Subject: Gear motor for our conveyors and mixers

Hello,

We build belt conveyors and slow mixers for bulk goods. We need an inline helical gear motor: a three-phase motor and an oil-filled gearbox in one unit, with the output shaft in front and the motor behind. We expect to take 6,000 a year.

The shaft should turn at 15 rpm on 50 Hz, within 10%, and give at least 290 N m continuously, in either direction. The load is steady, for about 4,000 hours a year. A chain or belt may pull on the middle of the shaft end with up to 2,500 N, from any side. The shaft lies horizontal.

Our machines have a 160 mm round face with a 110 mm centring recess, 4 mm deep, and four M8 threads on a 130 mm circle. Our sprockets take a 30 x 60 mm shaft with an 8 x 7 key to DIN 6885. Fitters must be able to remove the motor without draining the oil, and to put on any standard IEC frame 80 motor with the small flange: 120 mm face, 80 x 3 mm spigot, four M6 on 100 mm, shaft 19 x 40 mm.

The space is 600 mm long, 190 mm wide and 250 mm high, shaft included. The unit should weigh no more than 26 kg. Most sites have 400 V, some have 230 V three-phase, and the cable comes in through an M20 entry. The plants are dusty and get hosed down, so we need IP55.

The units will be built by an ordinary drives maker. It has machining, grinding, gear cutting and case hardening, but can't grind tooth flanks. It also has press work, sheet metal, welding and coil winding, works with iron and aluminium foundries, forges, and plastics and rubber moulders, and buys catalogue parts.

Regards

The designer's answer:

## Loads and power

1. **A 0.55 kW four-pole motor.** 290 N m at 15 rpm (1.57 rad/s) is 456 W. Three meshes losing 2% each pass 94%, so the motor must give 485 W. The next standard size is 0.55 kW. At about 1,400 rpm it gives 550 / 146.6 = 3.75 N m. A two-pole motor would double the ratio needed.

2. **Design loads above the brief.** I size the gearbox for 327 N m and a 3,000 N pull at the middle of the shaft end, in either direction of rotation.

## Getting 92:1 into 190 x 250 mm

3. **Three meshes, not two.** Two stages need about 9.6:1 each. With 13-tooth pinions of module 1.25, the wheels are 160 mm across and the shafts 88 mm apart. The upper wheel then reaches 168 mm from the output axis. With 80 mm of flange on the other side, that makes 248 mm before any wall or cover. Finer teeth would shrink it, but the last pinion is already only 16.6 mm across under 4.1 kN.
   I take 13:75, 14:55 and 13:53, which is 92.4:1. The two countershafts lie side by side, 53 mm above the output axis, and the motor axis is 8 mm above it.

4. **Teeth sized to stay unground.** The last wheel has a 54.2 mm pitch radius, so its tooth force is 327 / 0.0542 = 6.0 kN. Modules are 1, 1.25 and 2, and wheel faces 12, 26 and 44 mm, in carburised 20MnCr5. The helix is 12 degrees, which gives 1.3 kN of thrust at the last mesh; 20 degrees would give 2.2 kN. I estimate 970 MPa on the last flanks, which leaves little margin and needs a running test. That is nominal: the load factors of unground teeth must be worked in before release.

5. **Taper rollers on the countershafts.** The rear bearing of the last pinion shaft sees about 5 kN at 62 rpm in the worse direction of rotation. A 6204 ball bearing (13.5 kN) would last about 5,000 hours, little more than a year. A 30204 has the same 20 x 47 mm seat and twice the rating. Shims set the end play to 0 to 0.03 mm. The output shaft runs in a 6207 and a 6206.

6. **Output shaft in 42CrMo4.** Under the keyway of the 30 mm end a 26 mm round is left, which sees 16 x 327,000 / (π x 26³) = 95 MPa in torsion. The 3,000 N pull adds bending that reverses at each turn, 32 × 150,000 / (π × 33³) = 43 MPa at the front circlip groove. Even a notch factor of 4 makes that 170 MPa, against a fatigue strength of about 500. The wheel's 10 x 8 x 50 key bears on 3 x 40 mm: 327,000 / 17 / 120 = 160 MPa.

## A case that a 111 mm wheel can enter

7. **One-piece case, open at the top and rear.** The output wheel is larger than any bearing seat, so it goes in through the top. A case split lengthwise would also admit it, but the four axes don't lie in one plane, so the joint would miss some of the seats. In one piece, both output seats, both seats of the last pinion shaft and the front seat of the other countershaft are bored in one clamping. An intermediate housing carries the remaining countershaft seat and the 6203. Two 8 mm dowels, 157 mm apart, place it.

8. **Aluminium castings.** The unit comes to 22.8 kg, which leaves 3.2 kg. Iron adds 1.7 kg for each kilogram of aluminium it replaces, so 1.9 kg of the ten castings would use that up.

9. **Separate output flange.** There are 31 mm between the flange's disc and the case, where the customer's M8 screws go in. Cast in one piece, that gap would be an undercut. Five M10 screws and a 96 mm register join the two.

## A motor that comes off with the oil in

10. **Hollow input shaft.** A pinion on the motor's own shaft would save two bearings, but removing the motor would open the gearbox, and no standard motor would fit. So the pinion sits in a hollow shaft with a keyed 19 mm bore, running in a 6203 and a 6006. The adapter has the IEC 80 face.

11. **A second way out for leaks.** The oil stands 34 mm above the input axis, so the input seal is always submerged. Oil that passes it is stopped by the motor's own seal and leaves by a 4 mm weep hole.

12. **Oil level set by the rollers.** The upper wheels move at under 1 m/s, too slowly to splash. The level port therefore holds the oil 41.75 mm above the output axis, where it covers the middle of the lowest rollers on both countershafts. That takes 1.5 litres.

## The motor

13. **Finned frame and fan.** The stator is shrunk into the frame. Straight fan blades cool equally in both directions. Six studs with movable links give star for 400 V or delta for 230 V.

14. **Rotor cage in pure aluminium.** It is die cast through the rotor core in 99.7% aluminium. The housings' A380 conducts less than half as well, so with it the rotor would slip more and run hotter.

## Making

- **Gear case, flange, cover, intermediate housing, adapter, frame, shields, box and lid:** die cast A380. They need draft, even walls and 0.5 mm of stock on machined faces.
- **Wheels:** forged, turned, broached, hobbed, carburised, bores ground.
- **Pinions and pinion shafts:** turned, hobbed, carburised, seats ground. The hob needs room to run out.
- **Output and motor shafts:** turned, milled, ground, with long lead-ins for the seal lips.
- **Stator and rotor cores:** stamped from 0.5 mm sheet.
- **Fan:** injection moulded PP. **Cowl:** drawn from 1.2 mm DC01, then pierced.
- **Gaskets:** die cut, aramid paper on the gearbox and NBR on the terminal box.
- **Bought:** bearings, seals, keys, circlips, shims, screws, plugs, breather, gland, terminal board.

## Assembly

1. Press the front taper cups and the dowels into the case. Lay the output wheel in from the top.
2. Slide in the last pinion shaft, then its rear cup, shim and circlip.
3. Press the output shaft through the wheel, with a sleeve in the rear seat to back it. Fit the 6206, circlips and seal.
4. Slide on the warmed second wheel, already in mesh with the second pinion shaft, then the first wheel and the last cone.
5. Fit gasket and intermediate housing, input shaft, adapter and seal.
6. Close the top and fit the flange.
7. Build and test the motor on its own, bolt it on, fill with oil and run in.

## Check against the brief

- **15 rpm within 10%:** met. 15.2 rpm at 1,400 rpm.
- **290 N m:** met by calculation, 3.75 x 92.4 x 0.94 = 326 N m. Continuous running is to be tested for rotor heat and for wear of the last flanks.
- **2,500 N on the shaft:** not met yet. At 3,000 N and full torque I estimate about 150 MPa at the roots of the case's flange bosses, and A380 yields at 160. That is a margin of only 1.07, and if these bosses crack, 22.8 kg can fall. Before release they must be made stronger, to a margin of 2, and a cast case must take twice this pull and torque without yielding. Still to be worked out are the thickness of the bosses and of the front wall behind them, and the fillets at their roots, which have a radius of 1 mm. The model below still has the weak bosses.
- **Flange and shaft:** met. 160 mm flange, 110 x 3.5 spigot, four slots on 130, shaft 30 x 60 with an 8 x 7 key. The slots are 12 mm wide, so the M8 screws need washers. The last 11.5 mm of the shaft end lie inside the flange's 94 mm opening, so a sprocket hub that reaches the shoulder must be smaller than that; whether the buyer's hubs are is still to be asked.
- **Motor exchange with the oil in:** met, as the adapter and its seal stay on.
- **Any IEC 80 motor:** the 120 mm face, 80 mm spigot, four M6 on 100 and 19 mm shaft fit, but a 40 mm shaft ends only 0.5 mm from the bore's floor. The length tolerances of standard motors must be worked out against that gap before release. If they can close it, the bore must be made deeper and the pinion's shank shorter.
- **600 x 190 x 250 mm:** met, 535 x 168 x 221.
- **26 kg:** met by calculation at 22.8 kg; to be weighed with oil.
- **400 and 230 V, M20 entry:** met, by star or delta links and an M20 x 1.5 gland.
- **IP55:** to be tested. The joints between frame and shields are plain spigots without gaskets. If water gets in, they need O-rings or sealing compound.
- **6,000 a year:** suits the dies and press tools; not costed.

Weak spots still open:

- The 6203 beside the first pinion carries about 920 N. (9.6 / 0.92)³ = 1,136 million turns, or 13,500 hours: 3.4 years here. It can be changed from the motor side once the oil is drained. The buyer hasn't said yet if that interval will do; if not, the seat must grow for a 6303.
- Nothing holds the load when the power is off, so a sloping conveyor needs its own brake. I must ask the buyer whether any of them slope.

design.py (build123d, millimetres) builds the pieces and their assembly, and ends with product, the parts list, where each made piece names the folder of its shop programs. Its other words: bodies: what moves as one, the first standing still; joins: how the copies of a body hold; joints: a tree, each at 0 in the pose drawn; couples: gears, screws, belts and cables; order: each copy with the way it comes from, and how far; show: about six seconds of the product at work; stands: false if it is held, hung or bolted down; mounted: what a wall, door or bench holds; yearly: how many are made in a year; spec: the ratings, loads, sizes and flows of such a product; harnesses: wires and cables with their ends, holds and runs, cut to length; fills: oil, gas, sand, potting or vacuum in a vessel, not drawn; tolerances: datums, sizes and fits that matter, by piece. Part 1 of 2:

FILE: design.py
"""Inline helical gear motor: three stages, ratio 92.4, on a four-pole 0.55 kW motor of frame 80."""

from functools import cache
from math import acos, atan, atan2, cos, degrees, dist, pi, radians, sin, tan

from build123d import *


# Pieces on the drive line are built along their own Z, with X across and Y up. Stations count from the flange's face.
AXIS_HEIGHT, MOTOR_AXIS = 80, (0, 8)
TIP, NOSE, LEGS, FRONT, STEP, JOINT = -52, 15, 23, 44, 130, 182
HOUSING, ADAPTER, MOTOR, FRAME, REAR = 182.5, 199.5, 238, 272, 407
STOCK, DRAFT, WALL, EDGE_BREAK = 0.5, 1.5, 4, 0.4
GASKET = 0.5  # the screws squeeze the paper by a tenth, which the shims allow for; drawn unsqueezed
QUARTERS, DIAGONALS = (0, 90, 180, 270), (45, 135, 225, 315)


def polar(r, angle, about=(0, 0)):
    return about[0] + r * cos(radians(angle)), about[1] + r * sin(radians(angle))


def heading(a, b):
    return degrees(atan2(b[1] - a[1], b[0] - a[0]))


def both(half):
    """A symmetric outline or pattern from its right half."""
    return [*half, *[(-x, y) for x, y in reversed(half)]]


def rect(x0, x1, y0, y1):
    (x0, x1), (y0, y1) = sorted((x0, x1)), sorted((y0, y1))
    return [(x0, y0), (x1, y0), (x1, y1), (x0, y1)]


def square(half):
    return rect(-half, half, -half, half)


# Gear train
# The flanks stay as hobbed and hardened, and are sized for it (790, 950 and 970 MPa nominal at 0.55 kW); unground
STAGES = {1: (1, 13, 75, 1), 2: (1.25, 14, 55, -1), 3: (2, 13, 53, 1)}  # module, pinion, wheel, the pinion's hand
HELIX, PRESSURE, SHIFT, BACKLASH = 12, 20, 0.35, 0.06  # each gear is thinned by the backlash


def gear(stage, wheel):
    """Module, teeth, profile shift and helix angle."""
    module, small, large, hand = STAGES[stage]
    return (module, large, -SHIFT, -hand * HELIX) if wheel else (module, small, SHIFT, hand * HELIX)


def radii(stage, wheel):
    """Root, pitch and tip radius."""
    module, count, shift, _ = gear(stage, wheel)
    pitch = module * count / 2 / cos(radians(HELIX))
    return pitch + module * (shift - 1.25), pitch, pitch + module * (shift + 1)


def lead(stage, wheel):
    return 2 * pi * radii(stage, wheel)[1] / tan(radians(gear(stage, wheel)[3]))


CENTRES = {stage: radii(stage, False)[1] + radii(stage, True)[1] for stage in STAGES}
OUTPUT_AXIS, THIRD_AXIS = (0, 0), polar(CENTRES[3], 51.5)
SPAN = dist(MOTOR_AXIS, THIRD_AXIS)
SPREAD = degrees(acos((CENTRES[1] ** 2 + SPAN**2 - CENTRES[2] ** 2) / (2 * CENTRES[1] * SPAN)))
SECOND_AXIS = polar(CENTRES[1], heading(MOTOR_AXIS, THIRD_AXIS) + SPREAD, MOTOR_AXIS)
AXES = {1: MOTOR_AXIS, 2: SECOND_AXIS, 3: THIRD_AXIS, 4: OUTPUT_AXIS}  # shaft n carries pinion n and wheel n - 1
WHEELS = {1: (15, 23, 18, 4, 12), 2: (20, 33, 32.5, 6.5, 26), 3: (34, 50, 53, 5, 44)}  # bore, hub, length, start and width of the teeth
K5, M7, N6, F7 = 0.01, 0.01, 0.02, 0.03  # interference of inner rings, outer rings and the output wheel; play of the motor's socket
P9, PLAY = 0.03, 0.02  # interference of keys; radial play of spigots
PINION_TEETH = {1: (0, 15.5), 2: (11, 30), 3: (14, 50)}  # start, width
BLANKS = {stage: (2 * radii(stage, False)[2], width) for stage, (_, width) in PINION_TEETH.items()}
PINIONS = {1: [BLANKS[1], (11.03, 14.5)], 2: [(15 + K5, 11), BLANKS[2], (15 + K5, 29)], 3: [(20 + K5, 14), BLANKS[3], (20 + K5, 52)]}  # steps: diameter, length
WHEEL_AT, PINION_AT = {1: 164.5, 2: 131, 3: 63}, {1: 167, 2: 123.5, 3: 51}

# Shafts
TRACK = "seal track"  # such a step has a long, shallow lead-in for the lip
OUTPUT_STEPS = [(30, 60), (35 + K5, 55, TRACK), (34 + N6, 43), (33.9, 10), (30 + K5, 21)]  # keyed shaft 30 x 60; the 33.9 pilot lets the key enter the wheel first
SWELL = 0.02  # the pinion, pressed in first, widens the nose by this much and so makes its bearing tight
INPUT_STEPS = [(17 + K5 - SWELL, 12), (23, 1), (35, 12.5), (30 + K5, 26, TRACK)]
INPUT_BORES, INPUT_MOUTH = [(11, 0, 15), (26, 15, 18), (19 + F7, 18, 51.5)], 1.2  # pinion seat, relief, IEC 80 shaft: diameter, from, to; chamfer
MOTOR_STEPS = [(19, 40), (20 + K5, 27, TRACK), (25.05, 144), (20 + K5, 29, TRACK), (18.05, 28)]  # IEC 80 shaft end 19 j6 x 40
MOTOR_TIP, FAN_FLAT, END_THREAD, SPACER = MOTOR - 40, 7.5, (10, 22), (35.1, 44, 18)
KEYS = {5: (5, 3, 2.3), 6: (6, 3.5, 2.8), 8: (7, 4, 3.3), 10: (8, 5, 3.3)}  # DIN 6885, by width: height, depth in the shaft, in the hub
KEY_SEATS = {"end": (30, 8, 50, 30), 3: (34, 10, 50, 141.5), 2: (20, 6, 28, 96), 1: (15, 5, 16, 50), "motor": (19, 6, 28, 20)}  # shaft, width, length, middle
CLIPS = {18: (1.2, 17, 3.9), 20: (1.2, 19, 4), 30: (1.5, 28.6, 5), 35: (1.5, 33, 5.6),
         47: (1.75, 49.5, 6.4), 72: (2.5, 75, 7.8)}  # DIN 471 and 472: thickness, groove, lug
CLIP_SEATS = {"nose": (35, 78.5), "output": (30, 184), 3: (20, 112.5), "input": (30, 38.5), "fan": (18, 264)}  # size, place on its shaft

# Bearings. Ball bearings are open in the oil, and shielded and greased in the motor; both countershafts run on taper rollers
BEARINGS = {6207: (35, 72, 17), 6206: (30, 62, 16), 6203: (17, 40, 12), 6006: (30, 55, 13), 6204: (20, 47, 14),
            30204: (20, 47, 15.25), 30202: (15, 35, 11.75)}
# From the data sheets: widths of cone and cup, corner radius, roller, height of the raceways' apex, and from there to a roller's middle
TAPERS = {30204: (14, 12, 1, 6.3, -77.809, 87.262), 30202: (11, 10, 0.6, 4.7, -57.987, 65.118)}
ROLLERS, CUP_ANGLE, ROLLER_ANGLE = 14, 13.134, 11.067
SHIMS, SUPPORT_RING = {47: (37, 47, 0.5), 35: (25, 35, 0.5)}, (20, 28, 2)  # DIN 988; the shims are picked for an end play of 0 to 0.03
OUTPUT_SEAT, THIRD_SEAT, SECOND_FLOOR, SECOND_SEAT, FRONT_SEAT = WHEEL_AT[3] - SPACER[2], 49.75, 122.25, 11.75, 13  # shoulders in case, housing and shield
THIRD_CUP = THIRD_SEAT + PINION_TEETH[3][1] + 2 * BEARINGS[30204][2]
BEARING_AT = {  # shaft, station; of taper roller bearings the back of the cup
    6207: [(4, OUTPUT_SEAT - BEARINGS[6207][2])], 6206: [(4, WHEEL_AT[3] + WHEELS[3][2])], 6203: [(1, HOUSING)], 6006: [(1, JOINT + 26)],
    6204: [(1, MOTOR + FRONT_SEAT), (1, REAR + 2)], 30204: [(3, THIRD_SEAT), (3, THIRD_CUP)],
    30202: [(2, SECOND_FLOOR + SHIMS[35][2]), (2, HOUSING + SECOND_SEAT)]}
TIGHT = (6206, *TAPERS)  # outer rings that a sleeve can reach; the others ride in on their shafts and slide into H7 seats
SEAT = {number: (outside - M7 * (number in TIGHT)) / 2 for number, (_, outside, _) in BEARINGS.items()}
LEAD_L, LEAD_ANGLE, SEAL_W = 1, 30, 7  # lead-in of bearing and seal seats; width of the seals
LEAD = LEAD_L * tan(radians(LEAD_ANGLE))

# Metric threads: pitches, clearance holes, and the size and depth of tapped holes
PITCHES = {3: 0.5, 4: 0.7, 5: 0.8, 6: 1, 8: 1.25, 10: 1.5, 14: 1.5, 20: 1.5}
CLEAR = {3: 3.4, 4: 4.5, 5: 5.5, 6: 6.6, 8: 8.4, 10: 11}
JOINT_THREAD, LEG_THREAD, COVER_THREAD, ADAPTER_THREAD, B14_THREAD, PORT_THREAD = (8, 43), (10, 17), (5, 10), (6, 12.5), (6, 11.5), (14, 13)
BOX_THREAD, BOARD_THREAD, EARTH_THREAD, PLATE_THREAD, COWL_THREAD, TIE_THREAD, ENTRY_THREAD = (4, 10), (4, 8), (4, 11), (3, 7), (4, 9), (5, 9), (20, 12)

# Output flange: 160, spigot 110 x 3.5, bolt circle 130, as IEC 71 B5
FLANGE_R, FLANGE_T, FLANGE_BORE, SPIGOT_R, SPIGOT_H, SLOT_R, SLOT_W = 80, 13, 47, 55, 3.5, 65, 12
REGISTER_R, REGISTER = 48, 18  # centres the legs on the case
LEG_ANGLES, LEG_R, LEG_SEAT = (90, 25, -25, 155, 205), 62.5, 11.5
LEG_SCREWS, SLOT_ENDS = [polar(LEG_R, a) for a in LEG_ANGLES], [polar(SLOT_R, a) for a in DIAGONALS]
TOP_BOSS, SIDE_BOSS = rect(36, 73, -9.5, 9.5), [(34, -15.5), (72.5, -9.5), (72.5, 9.5), (34, 15.5)]
TOP_POCKET, SIDE_POCKET = rect(41.5, 54.8, -5.5, 5.5), [(41.5, -9.3), (54.8, -8.3), (54.8, 8.3), (41.5, 9.3)]
BACK_POCKETS = [(50.3, 75, -13, 13), (72.8, 77.5, -38, 38), (73.5, 78, 79, 88.5), (65, 77, 77, 82), (68, 77, 33.5, 38.5), (68, 77, -38.5, -33.5),
                (50.3, 56.3, 36.5, 79), (54, 77, 53, 60.5), (50.3, 56.3, -85, -36.5), (54, 77, -60.5, -53), (50.3, 77, -88, -77)]  # radii and angles

# Gear case
CASE_W, CASE_TOP, CASE_BOTTOM, NOSE_R = 73.5, 81, -70, 42
RIB_LOW, RIB_PITCH, RIB_START, RIB_H = -13.5, 26.5, 56, 4.5
NOTCH = [(86, -80), (86, -25), (46, -56.5), (46, -80)]
OCTAGON = both([(53, -69), (53, -56), (77, -23), (83, -21), (83, 74), (55, 102)])
FRONT_MOUTH = both([(4, 55.5), (4, 47), (57, 47), (57, 59), (69.5, 59), (70.5, 118)])
THROAT = both([(42, -66), (71.7, -25.2), (71.7, 74), (57, 74), (54, 76.3), (20, 77.6)])  # behind the bearing wall
WALL_BACK, TOWER, BOSS_END, BOSSES = 123, 61.3, 136, {4: 35, 3: 27.5, 2: 21.5}  # bearing wall, and ends and radii of the bearings' bosses
WAIST, WAIST_R = [(47, 42), (22, 11)], 4  # the wall's edge between the last mesh's two bosses, and its fillets
WHEEL_ROOM = 37  # milled clear round the second wheel
THIRD_CORE = [(0, 47.5), (20.3, 47.5), (20.5, THIRD_SEAT + STOCK), (22.4, THIRD_SEAT + STOCK), (23.22, 137), (0, 137)]
OIL_WAY, OIL_WAY_R = polar(20.5, 231.5, THIRD_AXIS), 6  # a groove along those seats feeds the blind one
COVER_SCREWS = [(0, 51), *both([(63, 53), (63, 123.5)])]
SUMP_SCREW = (0, -62)  # keeps the gasket pressed along the sole
JOINT_SCREWS, DOWELS, DOWEL = [*both([(46, -62), (76, 11), (53, 95)]), SUMP_SCREW], [(-28, 95), (-24, -62)], (8, 14)
DOWEL_PLAY, DOWEL_POSITION = 0.03, 0.025  # the dowels are pressed into the case and slide into the housing; position zone of their holes
JOINT_PLAIN = 24  # the joint screws' threads begin behind a clearance hole, so their core pins are stout
FILLER, FILLER_SEAT = 148, 101.5
DRAIN, DRAIN_SEAT, LEVEL = (23, 162), -74, (69, 48)  # in the sole, and behind the far side; the oil stands at the level port's lower edge
OUTPUT_GROOVE, THIRD_GROOVE = (25.35, 2.65), (130.65, 1.85)  # start, width
COVER_END, COVER_LIP, COVER_FRONT_H, COVER_H, COVER_RIDGE, COVER_SEAT = 129.3, 3, 10.5, 20.5, 111, 4.5
LABEL, LABEL_AT = (34, 56, 0.3), 82

# Intermediate housing and motor adapter
PLATE_T, PLATE_CORNER, PAD_T, HOUSING_SPIGOT = 8.5, 2.5, 16, 9
PAD = both([(50, -40), (82.3, -11), (82.3, 0), (67, 0), (67, 22), (82.3, 22), (82.3, 73.7), (69, 87), (43, 87), (43, 101.3)])
PAD_HOLLOW = both([(48, -36), (76, -11), (76, -4), (63, -4), (63, 26), (77, 26), (77, 72), (66, 83), (39, 83), (39, 96.5)])
ADAPTER_SCREWS = rect(-29, 29, -18, 18)
ADAPTER_L, ADAPTER_DISC, ADAPTER_SEAT, ADAPTER_HEADS = MOTOR - ADAPTER, 27.5, 21.6, 28.5
INPUT_SEAL, COUNTERBORE, WEEP, WEEP_D = 24, 11, (0, -37), 4  # the seal's shoulder; room for the screws' heads; outlet for oil that passes the seal
B14_R, B14_SPIGOT, B14_H, B14_SCREWS = 60, 40, 3, [polar(50, a) for a in DIAGONALS]  # IEC 80 B14

# Motor
SHIELD_L, FRAME_L, SHIELD_R, BARREL_R, FRAME_BORE, LIP_R, LIP_H = FRAME - MOTOR, REAR - FRAME, 69.5, 64.5, 60, 65, 3
FRAME_CORE = [(LIP_R - 0.4, -STOCK), (LIP_R - 0.6, LIP_H), (FRAME_BORE - 0.3, LIP_H)]  # each end as cast
FRAME_MOUTH = [(LIP_R + 0.5, 0), (LIP_R, 0.5), (LIP_R, LIP_H + 0.5), (FRAME_BORE + 0.5, LIP_H + 0.5), (FRAME_BORE, LIP_H + 2)]
LUG_R, LUG_W, LUG_T, LUG_L, NUT_AT, TIE_R, EYE_H = 79, 9, 8.5, 19, 8.5, 74, 63
TIES = [polar(TIE_R, a) for a in (90, 0, 180, 270)]
FINS, FEET = {9: 77, 22: 77, 35: 75, 47: 68}, (39.5, 95.5)  # offset: tip; stations of the pads for feet
REAR_SEAT, REAR_L, SEAL_R, FRONT_SEAL = 18.2, 27, 17.5, 8.5
CORE_AT, CORE_L, ROTOR_BORE, STATOR_BORE, AIR_GAP, END_TURN, SLOTS, BARS, SKEW = 304, 75, 12.5, 37.5, 0.3, 23, 24, 22, 15
STATOR_R, STATOR_STOP = FRAME_BORE + 0.05, (FRAME_BORE - 1.3, CORE_AT + CORE_L - FRAME)  # shrunk in against a shoulder
ROTOR_SLOT = [(24.8, 1.25), (34.2, 2.6)]  # pear-shaped between parallel teeth: place and radius of its ends
STATOR_SLOT = [(39, -2.7), (50, -4.1), (51.5, -2.5), (51.5, 2.5), (50, 4.1), (39, 2.7)]
FAN_AT, FAN_R, FAN_L, FAN_GRIP, BLADES = 438, 66, 24, 8, 9
COWL_R, COWL_T, COWL_L, COWL_END_R, COWL_SCREW = 81, 1.2, 76, 60, 12  # the sheet is stiff enough to be tumbled
MESH, MESH_PITCH = 7.5, 10
GRILLE = [(i * MESH_PITCH, j * MESH_PITCH) for i in range(-5, 6) for j in range(-5, 6) if 0 < i * i + j * j < 27]
PLATE, PLATE_AT, PLATE_SCREWS = (78, 49, 0.6), 70, (-35, 35)

# Terminal box
BOX_AT, PEDESTAL, PEDESTAL_H, RUBBER, SQUEEZED = 45, 38, 81, 1.5, 1.2
BOX_W, BOX_H, BOX_T, RIM_W, EAR_W, LID_T, LID_H = 44, 39.5, 3, 49, 51, 5, 10
ENTRY_X, ENTRY_Y, ENTRY_Z, ENTRY_R = 21, -51.1, 22, 19.5  # M20 x 1.5 entries
BOX_SCREWS, LID_SCREWS = square(32.5), square(45)
EARTH, EARTH_H, BOX_FOOT = (-21, 0), 11, 3.4  # the frame's earth post rises through the box, which stands on four metal feet
EARTH_TOP = PEDESTAL_H + SQUEEZED + EARTH_H
BOARD, BOARD_X, STUD_PITCH, BOARD_SCREWS = (50, 32, 12), 12, 16, [(-8, 0), (8, 0)]
STUDS = [(i * STUD_PITCH, j * STUD_PITCH / 2) for j in (-1, 1) for i in (-1, 0, 1)]  # U1 V1 W1, W2 U2 V2
GROMMETS, GROMMET_HOLE = [(-23, -17.5), (-23, 17.5)], 12
LOCK = (4.1, 7.6, 0.9)  # DIN 127, under the cowl screws, the earth screw and the box screws
LUG, LINK_T, NUT_H = 0.8, 0.8, {4: 3.2, 5: 4.7}

CUT, UP = Mode.SUBTRACT, (Align.CENTER, Align.CENTER, Align.MIN)


def turned(outline):
    """A closed outline of (radius, z), revolved."""
    with BuildPart() as body:
        with BuildSketch(Plane.XZ):
            Polygon(*outline, align=None)
        revolve(axis=Axis.Z)
    return body.part


def rod(r, z0, z1, taper=0):
    """A round from z0 to z1 that narrows by the taper."""
    return turned([(0, z0), (r, z0), (r - abs(z1 - z0) * tan(radians(taper)), z1), (0, z1)])


def drafted(outline, z0, z1, corner=0, taper=DRAFT):
    """A polygon or sketch drawn from z0 to z1, narrowing by the taper."""
    with BuildPart() as body:
        with BuildSketch() as base:
            Polygon(*outline, align=None) if isinstance(outline, list) else add(outline)
            if corner:
                fillet(base.vertices(), corner)
        extrude(amount=abs(z1 - z0))
        if taper:
            draft(body.faces().filter_by(Axis.Z, reverse=True), Plane.XY, taper)
    return Pos(0, 0, z0) * (body.part if z1 > z0 else body.part.mirror(Plane.XY))


def drilled(d, depth):
    """A hole down from z = 0, with the drill's point."""
    tip = -depth - (d / 2 - 0.2) * tan(radians(20))
    return turned([(0, 1), (d / 2, 1), (d / 2, -depth), (0.2, tip), (0, tip)])


def pilot(size, depth):
    """Diameter and depth of the hole under a thread."""
    return round(size - PITCHES[size] + 0.01, 1), depth + 1.6 * PITCHES[size]


def tapped(size, depth):
    return drilled(*pilot(size, depth)) + rod(size / 2, 1, -depth)


def mouth(r, z, way):
    """The outline of a seat's lead-in at z; the seat goes on that way."""
    return [(r + LEAD, z), (r, z + way * LEAD_L)]


def seat(number, start, floor):
    """A bearing's bore with its lead-in."""
    return turned([(0, start), *mouth(SEAT[number], start, 1 if floor > start else -1), (SEAT[number], floor), (0, floor)])


def upright(height):
    """From a plan (across, station) at that height, with z pointing down."""
    return Plane.XZ.offset(-height).location


def from_top(x, station, height):
    return Location((x, height, station), (-90, 0, 0))


def from_below(x, station, height):
    return Location((x, height, station), (90, 0, 0))


def from_front(x, y, station):
    return Location((x, y, station), (180, 0, 0))


# ---- Gearbox castings: each is drawn as cast, with its stock, and then machined


def legs(top, side, z0, z1, corner=3, taper=DRAFT):
    return [Rot(Z=angle) * drafted(top if angle == 90 else side, z0, z1, corner, taper) for angle in LEG_ANGLES]


def dowel_hole(play=0):
    return rod((DOWEL[0] + play) / 2, 1, -8) + drilled(DOWEL[0] - 0.2, 9)


@cache
def joint_mouth():
    """The opening in the joint between case and intermediate housing."""
    with BuildSketch() as opening:
        Polygon(*both([(42, -65), (79, -14), (79, 72.3), (53.3, 98), (11, 98), (10, 94)]), align=None)
        with Locations(*JOINT_SCREWS, *DOWELS):
            Circle(6.4, mode=CUT)
        fillet(opening.vertices(), 2)
    return opening.sketch


@cache
def front_room():
    """The output wheel's chamber, open to the top."""
    with BuildPart() as shade:  # the third shaft's front boss with what lies under it, and the backs of the notches
        with BuildSketch(Plane.XY.offset(FRONT)):
            (x, y), r = THIRD_AXIS, BOSSES[3]
            Polygon((x - r - 1.2, -80), (80, -80), (80, y + 12), (x, y + 12), (x - r + 0.1, y + 1), align=None)
            with Locations(THIRD_AXIS):
                Circle(r)
        extrude(amount=30)
        split(bisect_by=Plane((0, 0, TOWER), z_dir=(0, tan(radians(0.6)), 1)), keep=Keep.BOTTOM)
        add([upright(CASE_BOTTOM) * drafted(rect(side * 40, side * 80, 40, TOWER), 0, -48, taper=0.6) for side in (-1, 1)])
    chamber = upright(CASE_TOP) * drafted(FRONT_MOUTH, -2, CASE_TOP - CASE_BOTTOM - WALL, 2, 0.6) - shade.part
    corner = drafted(rect(67, 70, 47, 65), -2, 18, 1, 0.6), Pos(COVER_SCREWS[1]) * rod(1.9, -2, 10, 1)  # core out the corner over that boss
    return chamber + [upright(CASE_TOP) * core for core in corner]


@cache
def windows():
    """Cores that reach through the bearing wall and hollow what the chamber's core can't; slanted spokes stay between them."""
    with BuildSketch() as section:
        side = [(71.2, -23.2), (71.2, -1)]
        Polygon(*rect(-7.5, 7.5, -54.2, -20), align=None)
        Polygon((11.5, -64), (39.2, -64), (39.2, -54.2), (43.5, -54.2), (54.4, -45.5), (11.5, -11.6), align=None)
        Polygon((57.4, -42.2), *side, (68.3, 3), (68.3, 9), (10, -5.3), align=None)
        Polygon((10, -1.3), (68.3, 13), (68.3, 19), (71.2, 23), (71.2, 42), *WAIST, align=None)
        for near in ([(37, -20), (37, -54.2), (43.5, -54.2), (55.7, -44.5), *side, (68, -1), (49, -20)],
                     [(53.5, -8), (68.3, 6.8), (68.3, 15.2), (53.5, 30)], [(53, 38), (68, 23), (71.2, 23), (71.2, 73.5), (53, 73.5)]):
            Polygon(*[(-x, y) for x, y in reversed(near)], align=None)
        for shaft, thicker in (4, (0, 0)), (3, (-0.9, -2.2)):  # the third boss is thickest where it spans a window
            with Locations(Pos(AXES[shaft]) * Pos(thicker)):
                Circle(BOSSES[shaft] + 0.1, mode=CUT)
        waist = Edge.make_line(*WAIST)
        fillet(section.vertices().sort_by_distance(waist)[2:], 1.6)
        fillet(section.vertices().sort_by_distance(waist)[:2], WAIST_R)
    return [drafted(face, WALL_BACK + 1, FRONT + 2.9, taper=0.55) for face in section.faces()]


@cache
def sole_pockets():
    """Core the corners out from below."""
    pocket = upright(CASE_BOTTOM) * drafted(rect(43, 71, 120, 128), 1, -40, 2, 1)
    pocket = pocket.split(Plane((71, -33, 0), z_dir=(-1.2, 1, 0)), Keep.BOTTOM)
    shallow = [upright(CASE_BOTTOM) * drafted(plan, 1, -10.5, 1.5, 2) for plan in (
        rect(-28, -20, 120, 135), rect(-4, 4, 121, 133.5), rect(-2.5, 2.5, 48, 54), rect(42.7, 49.5, 121, 133.5), rect(-42.7, -49.5, 121, 133.5))]
    return [pocket, pocket.mirror(Plane.YZ), *shallow]


def third_core():
    return Pos(THIRD_AXIS) * turned(THIRD_CORE) + Pos(OIL_WAY) * rod(OIL_WAY_R, THIRD_CORE[-1][1], THIRD_CORE[0][1], 0.55)


@cache
def case_casting():
    with BuildPart() as rear_room:
        add(drafted(joint_mouth(), JOINT + 1, WALL_BACK, taper=0.7))
        add(drafted(rect(-99, 99, -24, 120), STEP + WALL, WALL_BACK - 1, taper=0) - drafted(THROAT, STEP + 5, WALL_BACK - 2, 2, 1), mode=CUT)
        add([Pos(AXES[shaft]) * rod(r, WALL_BACK - 1, BOSS_END, 1) for shaft, r in BOSSES.items()], mode=CUT)
        add(Pos(OIL_WAY) * rod(OIL_WAY_R + 3, WALL_BACK - 1, BOSS_END, 1), mode=CUT)
        add(Pos(THIRD_AXIS) * drafted(rect(20, 32, -9, 9), WALL_BACK - 1, STEP + WALL, taper=1), mode=CUT)  # ties the third boss to the side wall
        add(Pos(THIRD_AXIS) * drafted(rect(-17, -8, 20, 26), WALL_BACK - 1, STEP + WALL, taper=1), mode=CUT)  # and to the roof, so the die has no feather edge
    with BuildPart() as rib:
        with BuildSketch(Plane.XY.offset(STEP + 1)) as section:
            Polygon((-6, -3.8), (0, -2.6), (0, 2.6), (-6, 3.8), align=None)
            fillet(section.vertices().group_by(Axis.X)[-1], 3)
        run = Vector(-RIB_H - 1.5, 0, RIB_START - STEP - 2)
        extrude(amount=run.length, dir=run.normalized())
    with BuildPart() as octagon:
        with BuildSketch(mode=Mode.PRIVATE) as outline:
            Polygon(*OCTAGON, align=None)
            offset(amount=0.9, kind=Kind.INTERSECTION)
        add(drafted(outline.sketch, STEP, JOINT + STOCK, 3, 1))
        fillet(octagon.edges().group_by(Axis.Z)[0], 1.5)
    with BuildPart() as case:
        with BuildSketch(Plane.XZ.offset(-CASE_TOP - STOCK)):
            Polygon(*both([(CASE_W, FRONT), (CASE_W + 1.5, STEP + 2)]), align=None)
        extrude(amount=CASE_TOP + STOCK - CASE_BOTTOM)
        fillet([e for e in case.edges() if e.center().Y < CASE_TOP and e.center().Z < STEP], 3)
        notch = drafted(NOTCH, FRONT - 1, FRONT + 20, 4).split(Plane((CASE_W, 0, FRONT + 14), z_dir=(-0.15, 0, 1)), Keep.BOTTOM)
        add([notch, notch.mirror(Plane.YZ)], mode=CUT)
        add(octagon.part)
        with BuildSketch(Plane.YZ):  # draft on the step behind the cover
            Polygon((CASE_TOP + STOCK, STEP), (105, STEP + 0.6), (105, STEP - 1), align=None)
        extrude(amount=90, both=True, mode=CUT)
        ribs = [Pos(CASE_W + 1.5 + RIB_H, RIB_LOW + i * RIB_PITCH) * rib.part for i in range(4)]
        add(ribs + [r.mirror(Plane.YZ) for r in ribs])
        add([rod(NOSE_R + 1, FRONT + 1, NOSE - STOCK, DRAFT), from_below(*DRAIN, DRAIN_SEAT) * rod(11.5, -6, STOCK, 5)])
        add(legs(TOP_BOSS, SIDE_BOSS, FRONT + 1, REGISTER))
        fillet(case.faces().filter_by(Plane.XY).filter_by_position(Axis.Z, FRONT - 0.1, FRONT + 0.1)[0].inner_wires()[0].edges(), 1)
        add(turned([(REGISTER_R + 0.4, NOSE), (80, NOSE), (80, LEGS - STOCK), (REGISTER_R + 0.7, LEGS - STOCK)]), mode=CUT)
        add([front_room(), rear_room.part, *windows(), *sole_pockets(), *legs(TOP_POCKET, SIDE_POCKET, NOSE - 1, FRONT - 0.1, 2)], mode=CUT)
        # cored seats and screw holes
        add(turned([(0, NOSE - 1), (35.7, NOSE - 1), (35.3, 44.5), (33, 44.5), (32.5, 70), (0, 70)]), mode=CUT)
        add([rod(30.7, 137, 110, 1), drafted(sector(25, 35.2, 42, 110), 44, 66, 2, 1)], mode=CUT)
        add([third_core(), Pos(SECOND_AXIS) * rod(17.2, 137, SECOND_FLOOR + STOCK, 1), Pos(SECOND_AXIS) * rod(14, 124, 110, 2)], mode=CUT)
        add([*[Pos(p) * rod(3.9, LEGS - 1, FRONT - 0.1, 1) for p in LEG_SCREWS], from_below(*DRAIN, DRAIN_SEAT) * rod(5.9, 1, -6, 3)], mode=CUT)
        pin = rod(4, JOINT + 1, JOINT - JOINT_PLAIN + STOCK, 0.6) + rod(3.15, JOINT - JOINT_PLAIN + 1, STEP + 8, 0.6)
        add([Pos(p) * pin for p in JOINT_SCREWS], mode=CUT)
        add([Pos(p) * rod(3.65, JOINT + 1, STEP + 8, 0.55) for p in DOWELS], mode=CUT)
    return case.part


def make_gear_case():
    with BuildPart() as case:
        add(case_casting())
        add(rod(200, NOSE, JOINT), mode=Mode.INTERSECT)
        add(rod(80, NOSE, LEGS) - rod(REGISTER_R - PLAY, NOSE, LEGS), mode=CUT)
        add(upright(CASE_TOP) * drafted(rect(-90, 90, FRONT - 1, STEP - STOCK), 0, -1, taper=0), mode=CUT)
        add([seat(6207, NOSE, OUTPUT_SEAT), seat(6206, BOSS_END, 110), rod(CLIPS[72][1] / 2, OUTPUT_GROOVE[0], sum(OUTPUT_GROOVE))], mode=CUT)
        add([Pos(THIRD_AXIS) * cut for cut in (seat(30204, BOSS_END, THIRD_SEAT), rod(CLIPS[47][1] / 2, THIRD_GROOVE[0], sum(THIRD_GROOVE)),
                                               rod(WHEEL_ROOM, BOSS_END + STOCK, JOINT - 10))], mode=CUT)
        add(Pos(SECOND_AXIS) * seat(30202, BOSS_END, SECOND_FLOOR), mode=CUT)
        add([Pos(*p, JOINT) * (drilled(CLEAR[8], JOINT_PLAIN) + tapped(*JOINT_THREAD)) for p in JOINT_SCREWS], mode=CUT)
        add([Pos(*p, JOINT) * dowel_hole() for p in DOWELS], mode=CUT)
        add([from_front(*p, LEGS) * tapped(*LEG_THREAD) for p in LEG_SCREWS], mode=CUT)
        add([from_top(*p, CASE_TOP) * tapped(*COVER_THREAD) for p in COVER_SCREWS], mode=CUT)
        add(from_top(0, FILLER, FILLER_SEAT) * (rod(10, 0, 3) + tapped(*PORT_THREAD)), mode=CUT)  # M14 x 1.5 ports
        add(from_below(*DRAIN, DRAIN_SEAT) * (rod(12, 0, 3) + tapped(*PORT_THREAD)), mode=CUT)
    return case.part


COVER_PLAN = both([(CASE_W, FRONT), (CASE_W + 1.5, COVER_END)])
COVER_SLOPE = degrees(atan2(COVER_H - COVER_FRONT_H, COVER_RIDGE - FRONT))


def cover_shape(inset):
    """The cover's roof, X across and Y along the case, or the hollow under it."""
    with BuildPart() as roof:
        with BuildSketch(Plane.YZ):
            Polygon((FRONT + inset, -STOCK - inset), (COVER_END - 1.5 * inset, -STOCK - inset), (COVER_END - 1.5 * inset - 0.6, COVER_H - inset),
                    (COVER_RIDGE, COVER_H - inset), (FRONT + inset + 2.5, COVER_FRONT_H + 0.37 - inset), align=None)
        extrude(amount=80, both=True)
        with BuildSketch(Plane.XZ):
            side = CASE_W + 0.7 - 1.5 * inset
            Polygon(*both([(side + 0.3, -5), (side, COVER_LIP), (side - 27, COVER_LIP + 23)]), align=None)
        extrude(amount=-STEP, mode=Mode.INTERSECT)
        fillet([e for e in roof.edges() if e.center().Z > -inset], 1.5)
    return roof.part


@cache
def cover_casting():
    with BuildPart() as cover:
        add(cover_shape(0))
        add(cover_shape(WALL) - [Pos(p) * rod(9.5, COVER_H, -6, 2) for p in COVER_SCREWS], mode=CUT)
        for x, y in COVER_SCREWS:  # the rear recesses run out to the step
            add(Pos(x, y) * (rod(6.3, 22, COVER_SEAT, 2) if y < COVER_RIDGE else drafted(rect(-6.3, 6.3, -6.3, 15), 22, COVER_SEAT, 6, 2)), mode=CUT)
    return cover.part


def make_top_cover():
    with BuildPart() as cover:
        add(cover_casting())
        split(bisect_by=Plane.XY)
        with Locations(*COVER_SCREWS):
            Hole(CLEAR[5] / 2)
    return cover.part


def make_top_gasket():
    with BuildPart() as gasket:
        with BuildSketch() as flat:
            Polygon(*COVER_PLAN, align=None)
            Polygon(*FRONT_MOUTH[4:-4], align=None, mode=CUT)
            fillet(flat.vertices(), 2.5)
            with Locations(*COVER_SCREWS):
                Circle(CLEAR[5] / 2, mode=CUT)
        extrude(amount=GASKET)
    return gasket.part


def make_joint_gasket():
    with BuildPart() as gasket:
        with BuildSketch() as flat:
            Polygon(*OCTAGON, align=None)
            fillet(flat.vertices(), PLATE_CORNER)
            add(joint_mouth(), mode=CUT)
            with Locations(*JOINT_SCREWS, *DOWELS):
                Circle(CLEAR[8] / 2, mode=CUT)
        extrude(amount=GASKET)
    return gasket.part


def sector(r0, r1, a0, a1):
    with BuildSketch() as flat:
        Polygon((0, 0), polar(2 * r1, a0), polar(2 * r1, a1), align=None)
        Circle(r1, mode=Mode.INTERSECT)
        Circle(r0, mode=CUT)
    return flat.sketch


@cache
def flange_casting():
    with BuildPart() as flange:
        add(turned([(0, -SPIGOT_H - STOCK), (SPIGOT_R + 0.4, -SPIGOT_H - STOCK), (SPIGOT_R + 0.6, -STOCK), (FLANGE_R, -STOCK),
                    (FLANGE_R - 0.3, FLANGE_T), (0, FLANGE_T)]))
        fillet(flange.edges().sort_by(Axis.Z)[-1], 1)
        add(legs(TOP_BOSS, SIDE_BOSS, FLANGE_T - 0.5, LEGS + STOCK))
        back = [drafted(sector(*pocket), LEGS + 1, WALL, 1.5) for pocket in BACK_POCKETS]
        add(back + [pocket.mirror(Plane.YZ) for pocket in back], mode=CUT)
        add([turned([(0, -5), (FLANGE_BORE + 0.5, -5), (FLANGE_BORE, FLANGE_T), (FLANGE_BORE + 0.5, 25), (0, 25)]),
             *legs(TOP_POCKET, SIDE_POCKET, LEGS + 1, FLANGE_T, 2)], mode=CUT)
        half = (SLOT_W - STOCK) / 2
        slot = drafted(rect(SLOT_R - half, 95, -half, half), FLANGE_T + 1, -1, half - 0.1)
        add([Rot(Z=angle) * slot for angle in DIAGONALS], mode=CUT)
        add([drafted(sector(57.5, 76, a - 6, a + 6), -1, FLANGE_T - 3.5, 1.5, 3) for a in (68.5, 111.5, 248.5, 291.5)], mode=CUT)
        add([Rot(Z=a) * Pos(LEG_R) * (rod(8.9, -5, LEG_SEAT, DRAFT) + rod(5.4, 0, 25, 1)) for a in LEG_ANGLES], mode=CUT)
    return flange.part


def make_output_flange():
    with BuildPart() as flange:
        add(flange_casting())
        add(turned([(40, -SPIGOT_H), (SPIGOT_R - 0.7, -SPIGOT_H), (SPIGOT_R, 0.7 - SPIGOT_H), (SPIGOT_R, 0), (85, 0), (85, LEGS),
                    (REGISTER_R, LEGS), (REGISTER_R, REGISTER - 1), (40, REGISTER - 1)]), mode=Mode.INTERSECT)
        with Locations(*LEG_SCREWS):
            Hole(CLEAR[10] / 2)
        with Locations(*SLOT_ENDS):
            Hole(SLOT_W / 2)
    return flange.part


HOUSING_L = ADAPTER - GASKET - HOUSING
HOUSING_TAPS = [(x, y + MOTOR_AXIS[1]) for x, y in ADAPTER_SCREWS]


@cache
def housing_casting():
    end = HOUSING_L + HOUSING_SPIGOT + STOCK
    with BuildPart() as housing:
        add(drafted(OCTAGON, -STOCK, PLATE_T, PLATE_CORNER))
        fillet(housing.edges().group_by(Axis.Z)[-1], EDGE_BREAK)
        add(drafted(PAD, PLATE_T - 1, PAD_T, 2))
        fillet(housing.edges().group_by(Axis.Z)[-1], 1)
        hollow = drafted(joint_mouth(), -1, PAD_T, taper=2.5)
        add([hollow.split(Plane.XY.offset(PLATE_T - WALL), Keep.BOTTOM), drafted(PAD_HOLLOW, 0, PAD_T - WALL, 3, 3) & hollow], mode=CUT)
        # bearing bosses, the adapter's seat and spigot, the level port, and the boss that shuts the lower dowel in
        add([Pos(MOTOR_AXIS) * rod(24, 13, -STOCK, 2), Pos(SECOND_AXIS) * rod(22.5, 13, -STOCK, 2), Pos(LEVEL) * rod(10, 13, 7, 3)])
        add([Pos(p) * rod(6.7, 13, -STOCK, 2) for p in HOUSING_TAPS] + [drafted(rect(-10, 8, 27, 36), 13, -STOCK, taper=2)])
        add([Pos(MOTOR_AXIS) * rod(28.1, 15, end, 1), Pos(SECOND_AXIS) * rod(19.4, PAD_T, HOUSING_L, 45), Pos(DOWELS[1]) * rod(6.3, 8, 13, 5)])
        add([Pos(p) * rod(r, PAD_T, HOUSING_L + STOCK, 45) for p, r in ((MOTOR_AXIS, 43.4), (LEVEL, 11.4))])  # bevelled, so facing leaves no sharp edge
        add(Pos(MOTOR_AXIS) * turned([(0, -1), (19.7, -1), (19.4, 10.5), (19.6, 16), (23.2, 16), (23.7, 27), (0, 27)]), mode=CUT)
        add([Pos(SECOND_AXIS) * rod(17.2, -1, SECOND_SEAT - STOCK, 1), Pos(SECOND_AXIS) * rod(14.5, 11, 13.3, 5)], mode=CUT)
        add([Pos(LEVEL) * rod(5.9, 18, 9, 3), *[Pos(p) * rod(3.4, -1, 9, 3) for p in DOWELS],
             *[Pos(p) * rod(2.3, HOUSING_L + 1, 5, 2) for p in HOUSING_TAPS]], mode=CUT)
    return housing.part


def make_intermediate_housing():
    end = HOUSING_L + HOUSING_SPIGOT
    with BuildPart() as housing:
        add(housing_casting())
        add(rod(200, 0, end), mode=Mode.INTERSECT)
        chamfer(housing.faces().group_by(Axis.Z)[0].sort_by(SortBy.AREA)[-1].outer_wire().edges(), EDGE_BREAK)
        add(Pos(MOTOR_AXIS) * turned(rect(SEAT[6006] - PLAY, 45, HOUSING_L, end)), mode=CUT)
        add([Pos(MOTOR_AXIS) * seat(6203, PAD_T, 0), Pos(SECOND_AXIS) * seat(30202, 0, SECOND_SEAT)], mode=CUT)
        add(Pos(*LEVEL, HOUSING_L) * (rod(12, 0, 3) + tapped(*PORT_THREAD)), mode=CUT)  # M14 x 1.5 port
        add([Pos(*p, HOUSING_L) * tapped(*ADAPTER_THREAD) for p in HOUSING_TAPS], mode=CUT)
        add([from_front(*p, 0) * dowel_hole(DOWEL_PLAY) for p in DOWELS], mode=CUT)
        with Locations(*JOINT_SCREWS):
            Hole(CLEAR[8] / 2)
    return housing.part


@cache
def adapter_casting():
    end, floor = ADAPTER_L + STOCK, ADAPTER_L - B14_H - STOCK
    with BuildPart() as adapter:
        add(rod(B14_R, end, ADAPTER_DISC, DRAFT))
        add(rod(32, ADAPTER_DISC, -STOCK, DRAFT))  # neck
        fillet(adapter.edges().filter_by_position(Axis.Z, ADAPTER_DISC - 0.1, ADAPTER_DISC + 0.1), 1)
        add([Pos(p) * rod(7.5, ADAPTER_DISC + 1, -STOCK, DRAFT) for p in ADAPTER_SCREWS])
        add(turned([(0, -1), (27.2, -1), (26.8, ADAPTER_SEAT - STOCK), (21, ADAPTER_SEAT - STOCK), (21.2, INPUT_SEAL + STOCK),
                    (22.9, INPUT_SEAL + STOCK), (23.2, floor), (27, floor), (27.3, floor - 3.5), (B14_SPIGOT - 0.8, floor - 3.5), (B14_SPIGOT - 0.4, end + 1), (0, end + 1)]), mode=CUT)
        add([drafted(sector(43.5, 56.5, a - 37, a + 37), end + 1, ADAPTER_DISC + WALL, 2, 3) for a in QUARTERS], mode=CUT)
        add([Pos(p) * core for p in ADAPTER_SCREWS for core in (rod(5.2, end + 1, ADAPTER_HEADS + STOCK, 2), rod(3.1, -1, ADAPTER_SEAT - STOCK, DRAFT))], mode=CUT)
        add([Pos(p) * rod(3.1, end + 1, ADAPTER_DISC + 2, 3) for p in B14_SCREWS], mode=CUT)
    return adapter.part


ADAPTER_BORE = [*mouth(SEAT[6006], 0, 1), (SEAT[6006], ADAPTER_SEAT), (20.5, ADAPTER_SEAT)]
ADAPTER_RECESS = [(B14_SPIGOT + 0.5, ADAPTER_L), (B14_SPIGOT, ADAPTER_L - 0.5), (B14_SPIGOT, ADAPTER_L - 4), *mouth(23.5, ADAPTER_L - 4, -1),
                  (23.5, INPUT_SEAL), (20.5, INPUT_SEAL)]


def make_motor_adapter():
    with BuildPart() as adapter:
        add(adapter_casting())
        add(turned([*ADAPTER_BORE, *reversed(ADAPTER_RECESS), (70, ADAPTER_L), (70, 0)]), mode=Mode.INTERSECT)
        with Locations(*ADAPTER_SCREWS, *B14_SCREWS):
            Hole(CLEAR[6] / 2)
        add([Pos(p) * rod(COUNTERBORE / 2, ADAPTER_HEADS, ADAPTER_L) for p in ADAPTER_SCREWS], mode=CUT)
        with Locations(WEEP):
            Hole(WEEP_D / 2)
    return adapter.part


def make_adapter_gasket():
    with BuildPart() as gasket:
        with BuildSketch() as flat:
            Circle(32)
            with Locations(*ADAPTER_SCREWS):
                Circle(7.5)
            fillet([v for v in flat.vertices() if abs(v.Y) > 1 and dist((v.X, v.Y), (0, 0)) < 33], 2)
            Circle(27.6, mode=CUT)
            with Locations(*ADAPTER_SCREWS):
                Circle(CLEAR[6] / 2, mode=CUT)
        extrude(amount=GASKET)
    return gasket.part


# ---- Shafts and gears


def stepped(steps, ground=(), allowance=0):
    """The outline (radius, z) of a stepped shaft, with a lead-in on each outer corner."""
    sizes, points, z = [0, *[step[0] / 2 for step in steps], 0], [], 0
    blank = [r + allowance * (i - 1 in ground) for i, r in enumerate(sizes)]
    for i, (d, length, *track) in enumerate(steps, 1):
        for other, end, way in (i - 1, z, 1), (i + 1, z + length, -1):
            rise = sizes[i] - sizes[other]
            foot = sizes[i] - (min(1.5, rise) if track or rise < 0.1 else min(1.5 if d >= 25 and not sizes[other] else 0.5, rise / 4))
            corner = [(r, end + way * (2.2 if track else 1) * (r - foot)) for r in (max(foot, blank[other]), blank[i])]
            points += corner[::way] if rise > 0 else [(blank[i], end)]
        z += length
    return [p for p, before in zip(points, [(0, 0), *points]) if dist(p, before) > 1e-6]


def shaft(steps, keys=(), clips=()):
    outline = stepped(steps)
    with BuildPart() as body:
        add(turned([(0, 0), *outline, (0, outline[-1][1])]))
        for d, width, length, middle in map(KEY_SEATS.get, keys):
            with BuildSketch(Plane.YZ.offset(d / 2 - KEYS[width][1])):
                with Locations((0, middle)):
                    SlotOverall(length - P9, width - P9, rotation=90)
            extrude(amount=KEYS[width][1] + 0.1, mode=CUT)
        for size, z in map(CLIP_SEATS.get, clips):
            add(turned(rect(CLIPS[size][1] / 2, size, z, z + CLIPS[size][0] + 0.1)), mode=CUT)
    return body.part


def teeth(stage, wheel, start, width, over=0):
    """Helical involute teeth; the middle of a tooth lies on +X at the start."""
    module, count, shift, _ = gear(stage, wheel)
    root, pitch, tip = radii(stage, wheel)
    pressure = atan(tan(radians(PRESSURE)) / cos(radians(HELIX)))
    base = pitch * cos(pressure)
    half = (pi / 2 + 2 * shift * tan(radians(PRESSURE))) / count - BACKLASH / 2 / pitch + tan(pressure) - pressure
    low = max(base, root)
    flank = [(r, degrees(half - tan(acos(base / r)) + acos(base / r))) for r in [low + (tip + over - low) * (i / 5) ** 1.5 for i in range(6)]]
    flank[0] = (root, flank[0][1])
    rising, falling = [[polar(r, side * a) for r, a in flank] for side in (-1, 1)]
    with BuildLine(Plane.XY.offset(start)) as tooth:
        Spline(*rising)
        RadiusArc(rising[-1], falling[-1], -tip - over)
        Spline(*falling)
        RadiusArc(falling[0], polar(root, 360 / count - flank[0][1]), -root)
    section = Face(Wire([edge.rotate(Axis.Z, i * 360 / count) for edge in tooth.edges() for i in range(count)]))
    return Solid.extrude_linear_with_rotation(section, (0, 0, start), (0, 0, width), 360 * width / lead(stage, wheel))


def wheel(stage):
    bore, hub, length, start, width = WHEELS[stage]
    key = KEY_SEATS[stage][1]
    with BuildPart() as body:
        add(teeth(stage, True, start, width))
        Cylinder(hub / 2, length, align=UP)
        add(turned([(0, 0), (bore / 2 + 0.5, 0), (bore / 2, 0.5), (bore / 2, length - 0.5), (bore / 2 + 0.5, length), (0, length)]), mode=CUT)
        Box(bore / 2 + KEYS[key][2], key, length, align=(Align.MIN, Align.CENTER, Align.MIN), mode=CUT)
    return body.part


def pinion(stage, keys=(), clips=()):
    start, width = PINION_TEETH[stage]
    with BuildPart() as body:
        add(shaft(PINIONS[stage], keys, clips))
        run_out = Rot(Z=-360 / lead(stage, False)) * teeth(stage, False, start - 1, width + 2, over=0.1)
        add(rod(20, start - 0.5, start + width + 0.5) - run_out, mode=CUT)
    return body.part


def make_first_pinion():
    return pinion(1)


def make_first_wheel():
    return wheel(1)


def make_second_pinion_shaft():
    return pinion(2, keys=[1])


def make_second_wheel():
    return wheel(2)


def make_output_pinion_shaft():
    return pinion(3, keys=[2], clips=[3])


def make_output_wheel():
    return wheel(3)


def make_output_shaft():
    with BuildPart() as body:
        add(shaft(OUTPUT_STEPS, keys=["end", 3], clips=["nose", "output"]))
        add(from_front(0, 0, 0) * tapped(*END_THREAD), mode=CUT)  # tapped centre hole, after DIN 332
        Cone(7.5, 0, 7.5, align=UP, mode=CUT)
    return body.part


def make_input_shaft():
    with BuildPart() as body:
        add(shaft(INPUT_STEPS, clips=["input"]))
        add([rod(d / 2, z0, z1) for d, z0, z1 in INPUT_BORES], mode=CUT)
        d, z0, z1 = INPUT_BORES[-1]
        add(drafted(rect(0, d / 2 + KEYS[6][2], -3, 3), z0, z1, taper=0), mode=CUT)
        add(rod(d / 2 + INPUT_MOUTH, z1, z1 - 2 * INPUT_MOUTH, 45), mode=CUT)
    return body.part


def make_ring(bore, outside, length):
    return turned(rect(bore / 2, outside / 2, 0, length))


def make_spacer():
    return make_ring(*SPACER)


# ---- Motor


def radial(outline, r0, r1, corner=0, taper=DRAFT):
    """A plan (across, station) drawn along +Y from r0 to r1."""
    return upright(0) * drafted(outline, -r0, -r1, corner, taper)


def fin_pair(offset, start=3):
    """Two fins along +Y, ramped down toward the end rings."""
    root, tip, end = (BARREL_R**2 - offset**2) ** 0.5 - 2.5, FINS[offset], FRAME_L - 4
    with BuildPart() as fin:
        with BuildSketch(Plane.YZ) as side:
            Polygon((root, start), (root + 6, start + 1), (tip, start + 11), (tip, end - 1 - offset**2 / 200), (root + 6, end - 0.3), (root, end), align=None)
            fillet(side.vertices().group_by(Axis.X)[-1], 3)
        extrude(amount=offset + 5)
        with BuildSketch():
            Polygon(*[(offset + x, y) for x, y in both([(1 + (tip - root) * tan(radians(DRAFT)), root - 1), (1, tip + 1)])], align=None)
        extrude(amount=FRAME_L, mode=Mode.INTERSECT)
    return [fin.part, fin.part.mirror(Plane.YZ)]


def bore_cores():
    """The top shield screw's hole, and grooves in the bore that thin the pedestal's bosses."""
    grooves = [Rot(Z=side * 31) * drafted(rect(-4, 4, 54, 61.5), 2, BOX_AT + PEDESTAL + 3, 1.5, 0.6) for side in (-1, 1)]
    return [Pos(TIES[0]) * rod(1.95, -1, 9, 1.5), drafted(rect(-7, 7, 55, 64.1), 2, 10.5, 1.5), *grooves]


@cache
def frame_casting():
    with BuildPart() as comb:  # the webs hold the nuts of bolt-on feet
        add([fin for offset in FINS for fin in fin_pair(offset)])
        add([radial(rect(side * 35, side * 47, foot + web - 1.5, foot + web + 1.5), 42, 67) for side in (-1, 1) for foot in FEET for web in (-6.5, 6.5)])
    with BuildPart() as slots:
        with BuildSketch(Plane.YZ.offset(43)):
            with Locations(*[(57, foot) for foot in FEET]):
                Polygon((0, -3.1), (20, -3.8), (20, 3.8), (0, 3.1), align=None)
            fillet(vertices().group_by(Axis.X)[0], 3)
        extrude(amount=13)
        mirror(about=Plane.YZ)
    with BuildPart() as below:  # with slotted pads for the feet
        add([comb.part, *[radial(rect(side * 46.5, side * 53, foot - 8.5, foot + 8.5), 46.5, 67.5, 1) for side in (-1, 1) for foot in FEET]])
        steps = [radial(rect(side * 44, side * 50, 0, FEET[0] - 13), 70, 58, taper=8) for side in (-1, 1)]  # the outer fins are lower ahead of them
        add([slots.part, *steps], mode=CUT)
    with BuildPart() as ears:  # the front pair are lifting eyes
        with BuildSketch(Plane.YZ) as outline:
            for foot, base, top in zip(FEET, (10, 13), (5.5, 9)):
                Polygon((46.5, foot - base), (69.5, foot - top), (69.5, foot + top), (46.5, foot + base), align=None)
            fillet(outline.vertices().group_by(Axis.X)[-1], 2)
        extrude(amount=60)
        add(radial(rect(45, 54, 0, FRAME_L), 46, 70, taper=4), mode=Mode.INTERSECT)
        mirror(about=Plane.YZ)
    with BuildPart() as above:
        add([fin for offset in FINS for fin in fin_pair(offset, FEET[1] + 4 if offset > PEDESTAL else BOX_AT + PEDESTAL - (3 if offset < 34 else 15))])
        add(ears.part)
        add(slots.solids().group_by(Axis.Z)[-1], mode=CUT)
    with BuildPart() as pedestal:
        add(radial(square(PEDESTAL + 0.8), 48, PEDESTAL_H, 4))
        room = both([(4.5, -31), (4.5, -34), (29.2, -34), (29.2, -29.2), (34, -29.2), (34, 29.2), (29.2, 29.2), (29.2, 34)])
        add(radial(room, PEDESTAL_H + 1, 47, 1.4, 0.8), mode=CUT)  # its front boss shuts the top shield screw in
    with BuildPart() as lug:
        add(radial(rect(-LUG_W - 0.4, LUG_W + 0.4, -2, LUG_L), 62, LUG_R, 1))
        add([radial(plan, LUG_R + 0.1, 67.5, taper=1) for plan in (rect(-4.3, 4.3, NUT_AT - 0.17, NUT_AT + 5.2), rect(-3, 3, NUT_AT + 1, LUG_L + 1))], mode=CUT)
    with BuildPart() as frame:
        add(turned([(0, -1), (SHIELD_R, -1), (SHIELD_R, 5), (BARREL_R, 9), (BARREL_R, FRAME_L - 9), (SHIELD_R, FRAME_L - 5.5),
                    (SHIELD_R, FRAME_L + 1), (0, FRAME_L + 1)]))
        add([radial(rect(side * 11, side * 23.5, 13, 30), 70, 50, 3) for side in (-1, 1)], mode=CUT)  # lead outlets
        add([Pos(Z=BOX_AT) * pedestal.part, radial(rect(-LUG_W - 0.4, LUG_W + 0.4, -2, NUT_AT), 62, LUG_R, 1),
             *[Rot(Z=angle) * lug.part for angle in (90, 180, 270)],
             *[Rot(Z=angle) * lug.part.mirror(Plane.XY.offset(FRAME_L / 2)) for angle in QUARTERS],
             *[Location((0, 0, PLATE_AT + z), (0, -90, 0)) * rod(3.8, 62, FINS[9], DRAFT) for z in PLATE_SCREWS]])
        add([above.part, Rot(Z=90) * comb.part, Rot(Z=180) * below.part, Rot(Z=270) * comb.part])
        add(from_top(EARTH[1], BOX_AT + EARTH[0], 0) * rod(4.8, 62, EARTH_TOP, 0.6))  # earth post
        add(bore_cores(), mode=CUT)
        end = [(100, -STOCK), *FRAME_CORE]
        add(turned([*end, STATOR_STOP, *[(r, FRAME_L - z) for r, z in reversed(end)]]), mode=Mode.INTERSECT)
    return frame.part

def make_motor_frame():
    with BuildPart() as frame:
        add(frame_casting())
        front, rear = [(100, 0), *FRAME_MOUTH, (FRAME_BORE, STATOR_STOP[1]), (50, STATOR_STOP[1])], [(100, 0), *FRAME_MOUTH[:3], (50, LIP_H + 0.5)]
        add(turned([*front, *[(r, FRAME_L - z) for r, z in reversed(rear)]]), mode=Mode.INTERSECT)
        add([from_front(*TIES[0], 0) * tapped(*TIE_THREAD),  # tapped, as the box leaves no room for a nut
             from_top(EARTH[1], BOX_AT + EARTH[0], EARTH_TOP) * tapped(*EARTH_THREAD),
             *[Pos(p) * rod(CLEAR[5] / 2, 0, NUT_AT + 1) for p in TIES[1:]],
             *[Pos(p) * rod(CLEAR[5] / 2, FRAME_L, FRAME_L - NUT_AT - 1) for p in TIES],
             *[from_top(x, BOX_AT + z, PEDESTAL_H) * tapped(*BOX_THREAD) for x, z in BOX_SCREWS],
             *[Location((-FINS[9], 0, PLATE_AT + z), (0, -90, 0)) * tapped(*PLATE_THREAD) for z in PLATE_SCREWS],
             *[Location((0, EYE_H, FEET[0]), (0, side * 90, 0)) * rod(3, 42, 56) for side in (-1, 1)]], mode=CUT)
    return frame.part


def shield_lugs(z0, z1):
    return [Rot(Z=angle) * drafted(rect(66, LUG_R, -LUG_W, LUG_W), z0, z1, 1.5) for angle in QUARTERS]


FRONT_BOSS = FRONT_SEAT + BEARINGS[6204][2]
FRONT_BORES = [[*mouth(SEAT[6204], FRONT_BOSS, -1), (SEAT[6204], FRONT_SEAT), (14, FRONT_SEAT)],
               [*mouth(SEAL_R, -B14_H, 1), (SEAL_R, FRONT_SEAL), (14, FRONT_SEAL)]]  # bearing and seal, each from its mouth
REAR_BORES = [[*mouth(SEAT[6204], 1, 1), (SEAT[6204], REAR_SEAT), (14, REAR_SEAT)],
              [*mouth(SEAL_R, REAR_L, -1), (SEAL_R, REAR_L - SEAL_W), (14, REAR_L - SEAL_W)]]


@cache
def flange_shield_casting():
    joint, end, nose = SHIELD_L + STOCK, SHIELD_L + LIP_H + STOCK, -B14_H - STOCK
    with BuildPart() as shield:
        with BuildSketch(Plane.XZ) as section:
            Polygon((17.2, nose), (21, nose), (21.4, 8), (24, 8), (27.5, nose), (B14_SPIGOT + 0.4, nose), (B14_SPIGOT + 0.6, -STOCK),
                    (B14_R - 0.2, -STOCK), (B14_R, 4.5), (68, 4.5), (68.7, 25), (SHIELD_R - 0.2, 26), (SHIELD_R, joint), (LIP_R + 0.6, joint),
                    (LIP_R + 0.4, end), (62.5, end), (62, 8.5), (55.5, 8.5), (55, 3.5), (38, 3.5), (35, 0.5), (30.5, 0.5), (27.2, 11),
                    (26.7, FRONT_BOSS), (23.2, FRONT_BOSS), (22.9, FRONT_SEAT + STOCK), (20.8, FRONT_SEAT + STOCK),
                    (20.6, FRONT_SEAT - 2), (14.5, FRONT_SEAT - 2), (14.7, FRONT_SEAL - STOCK), (16.9, FRONT_SEAL - STOCK), align=None)
            fillet([v for v in section.vertices() if round(v.X, 1) in (68, 62, 55.5, 55, 30.5)], 1.5)
        revolve(axis=Axis.Z)
        add(shield_lugs(joint, SHIELD_L - LUG_T))
        add([Rot(Z=angle) * (drafted(rect(50, 64, -2, 2), 5, 15) + Pos(50, 0) * rod(6.5, 2, 16, 2)) for angle in DIAGONALS])
        add([Pos(p) * rod(2.3, -1, 12, DRAFT) for p in B14_SCREWS], mode=CUT)
    return shield.part
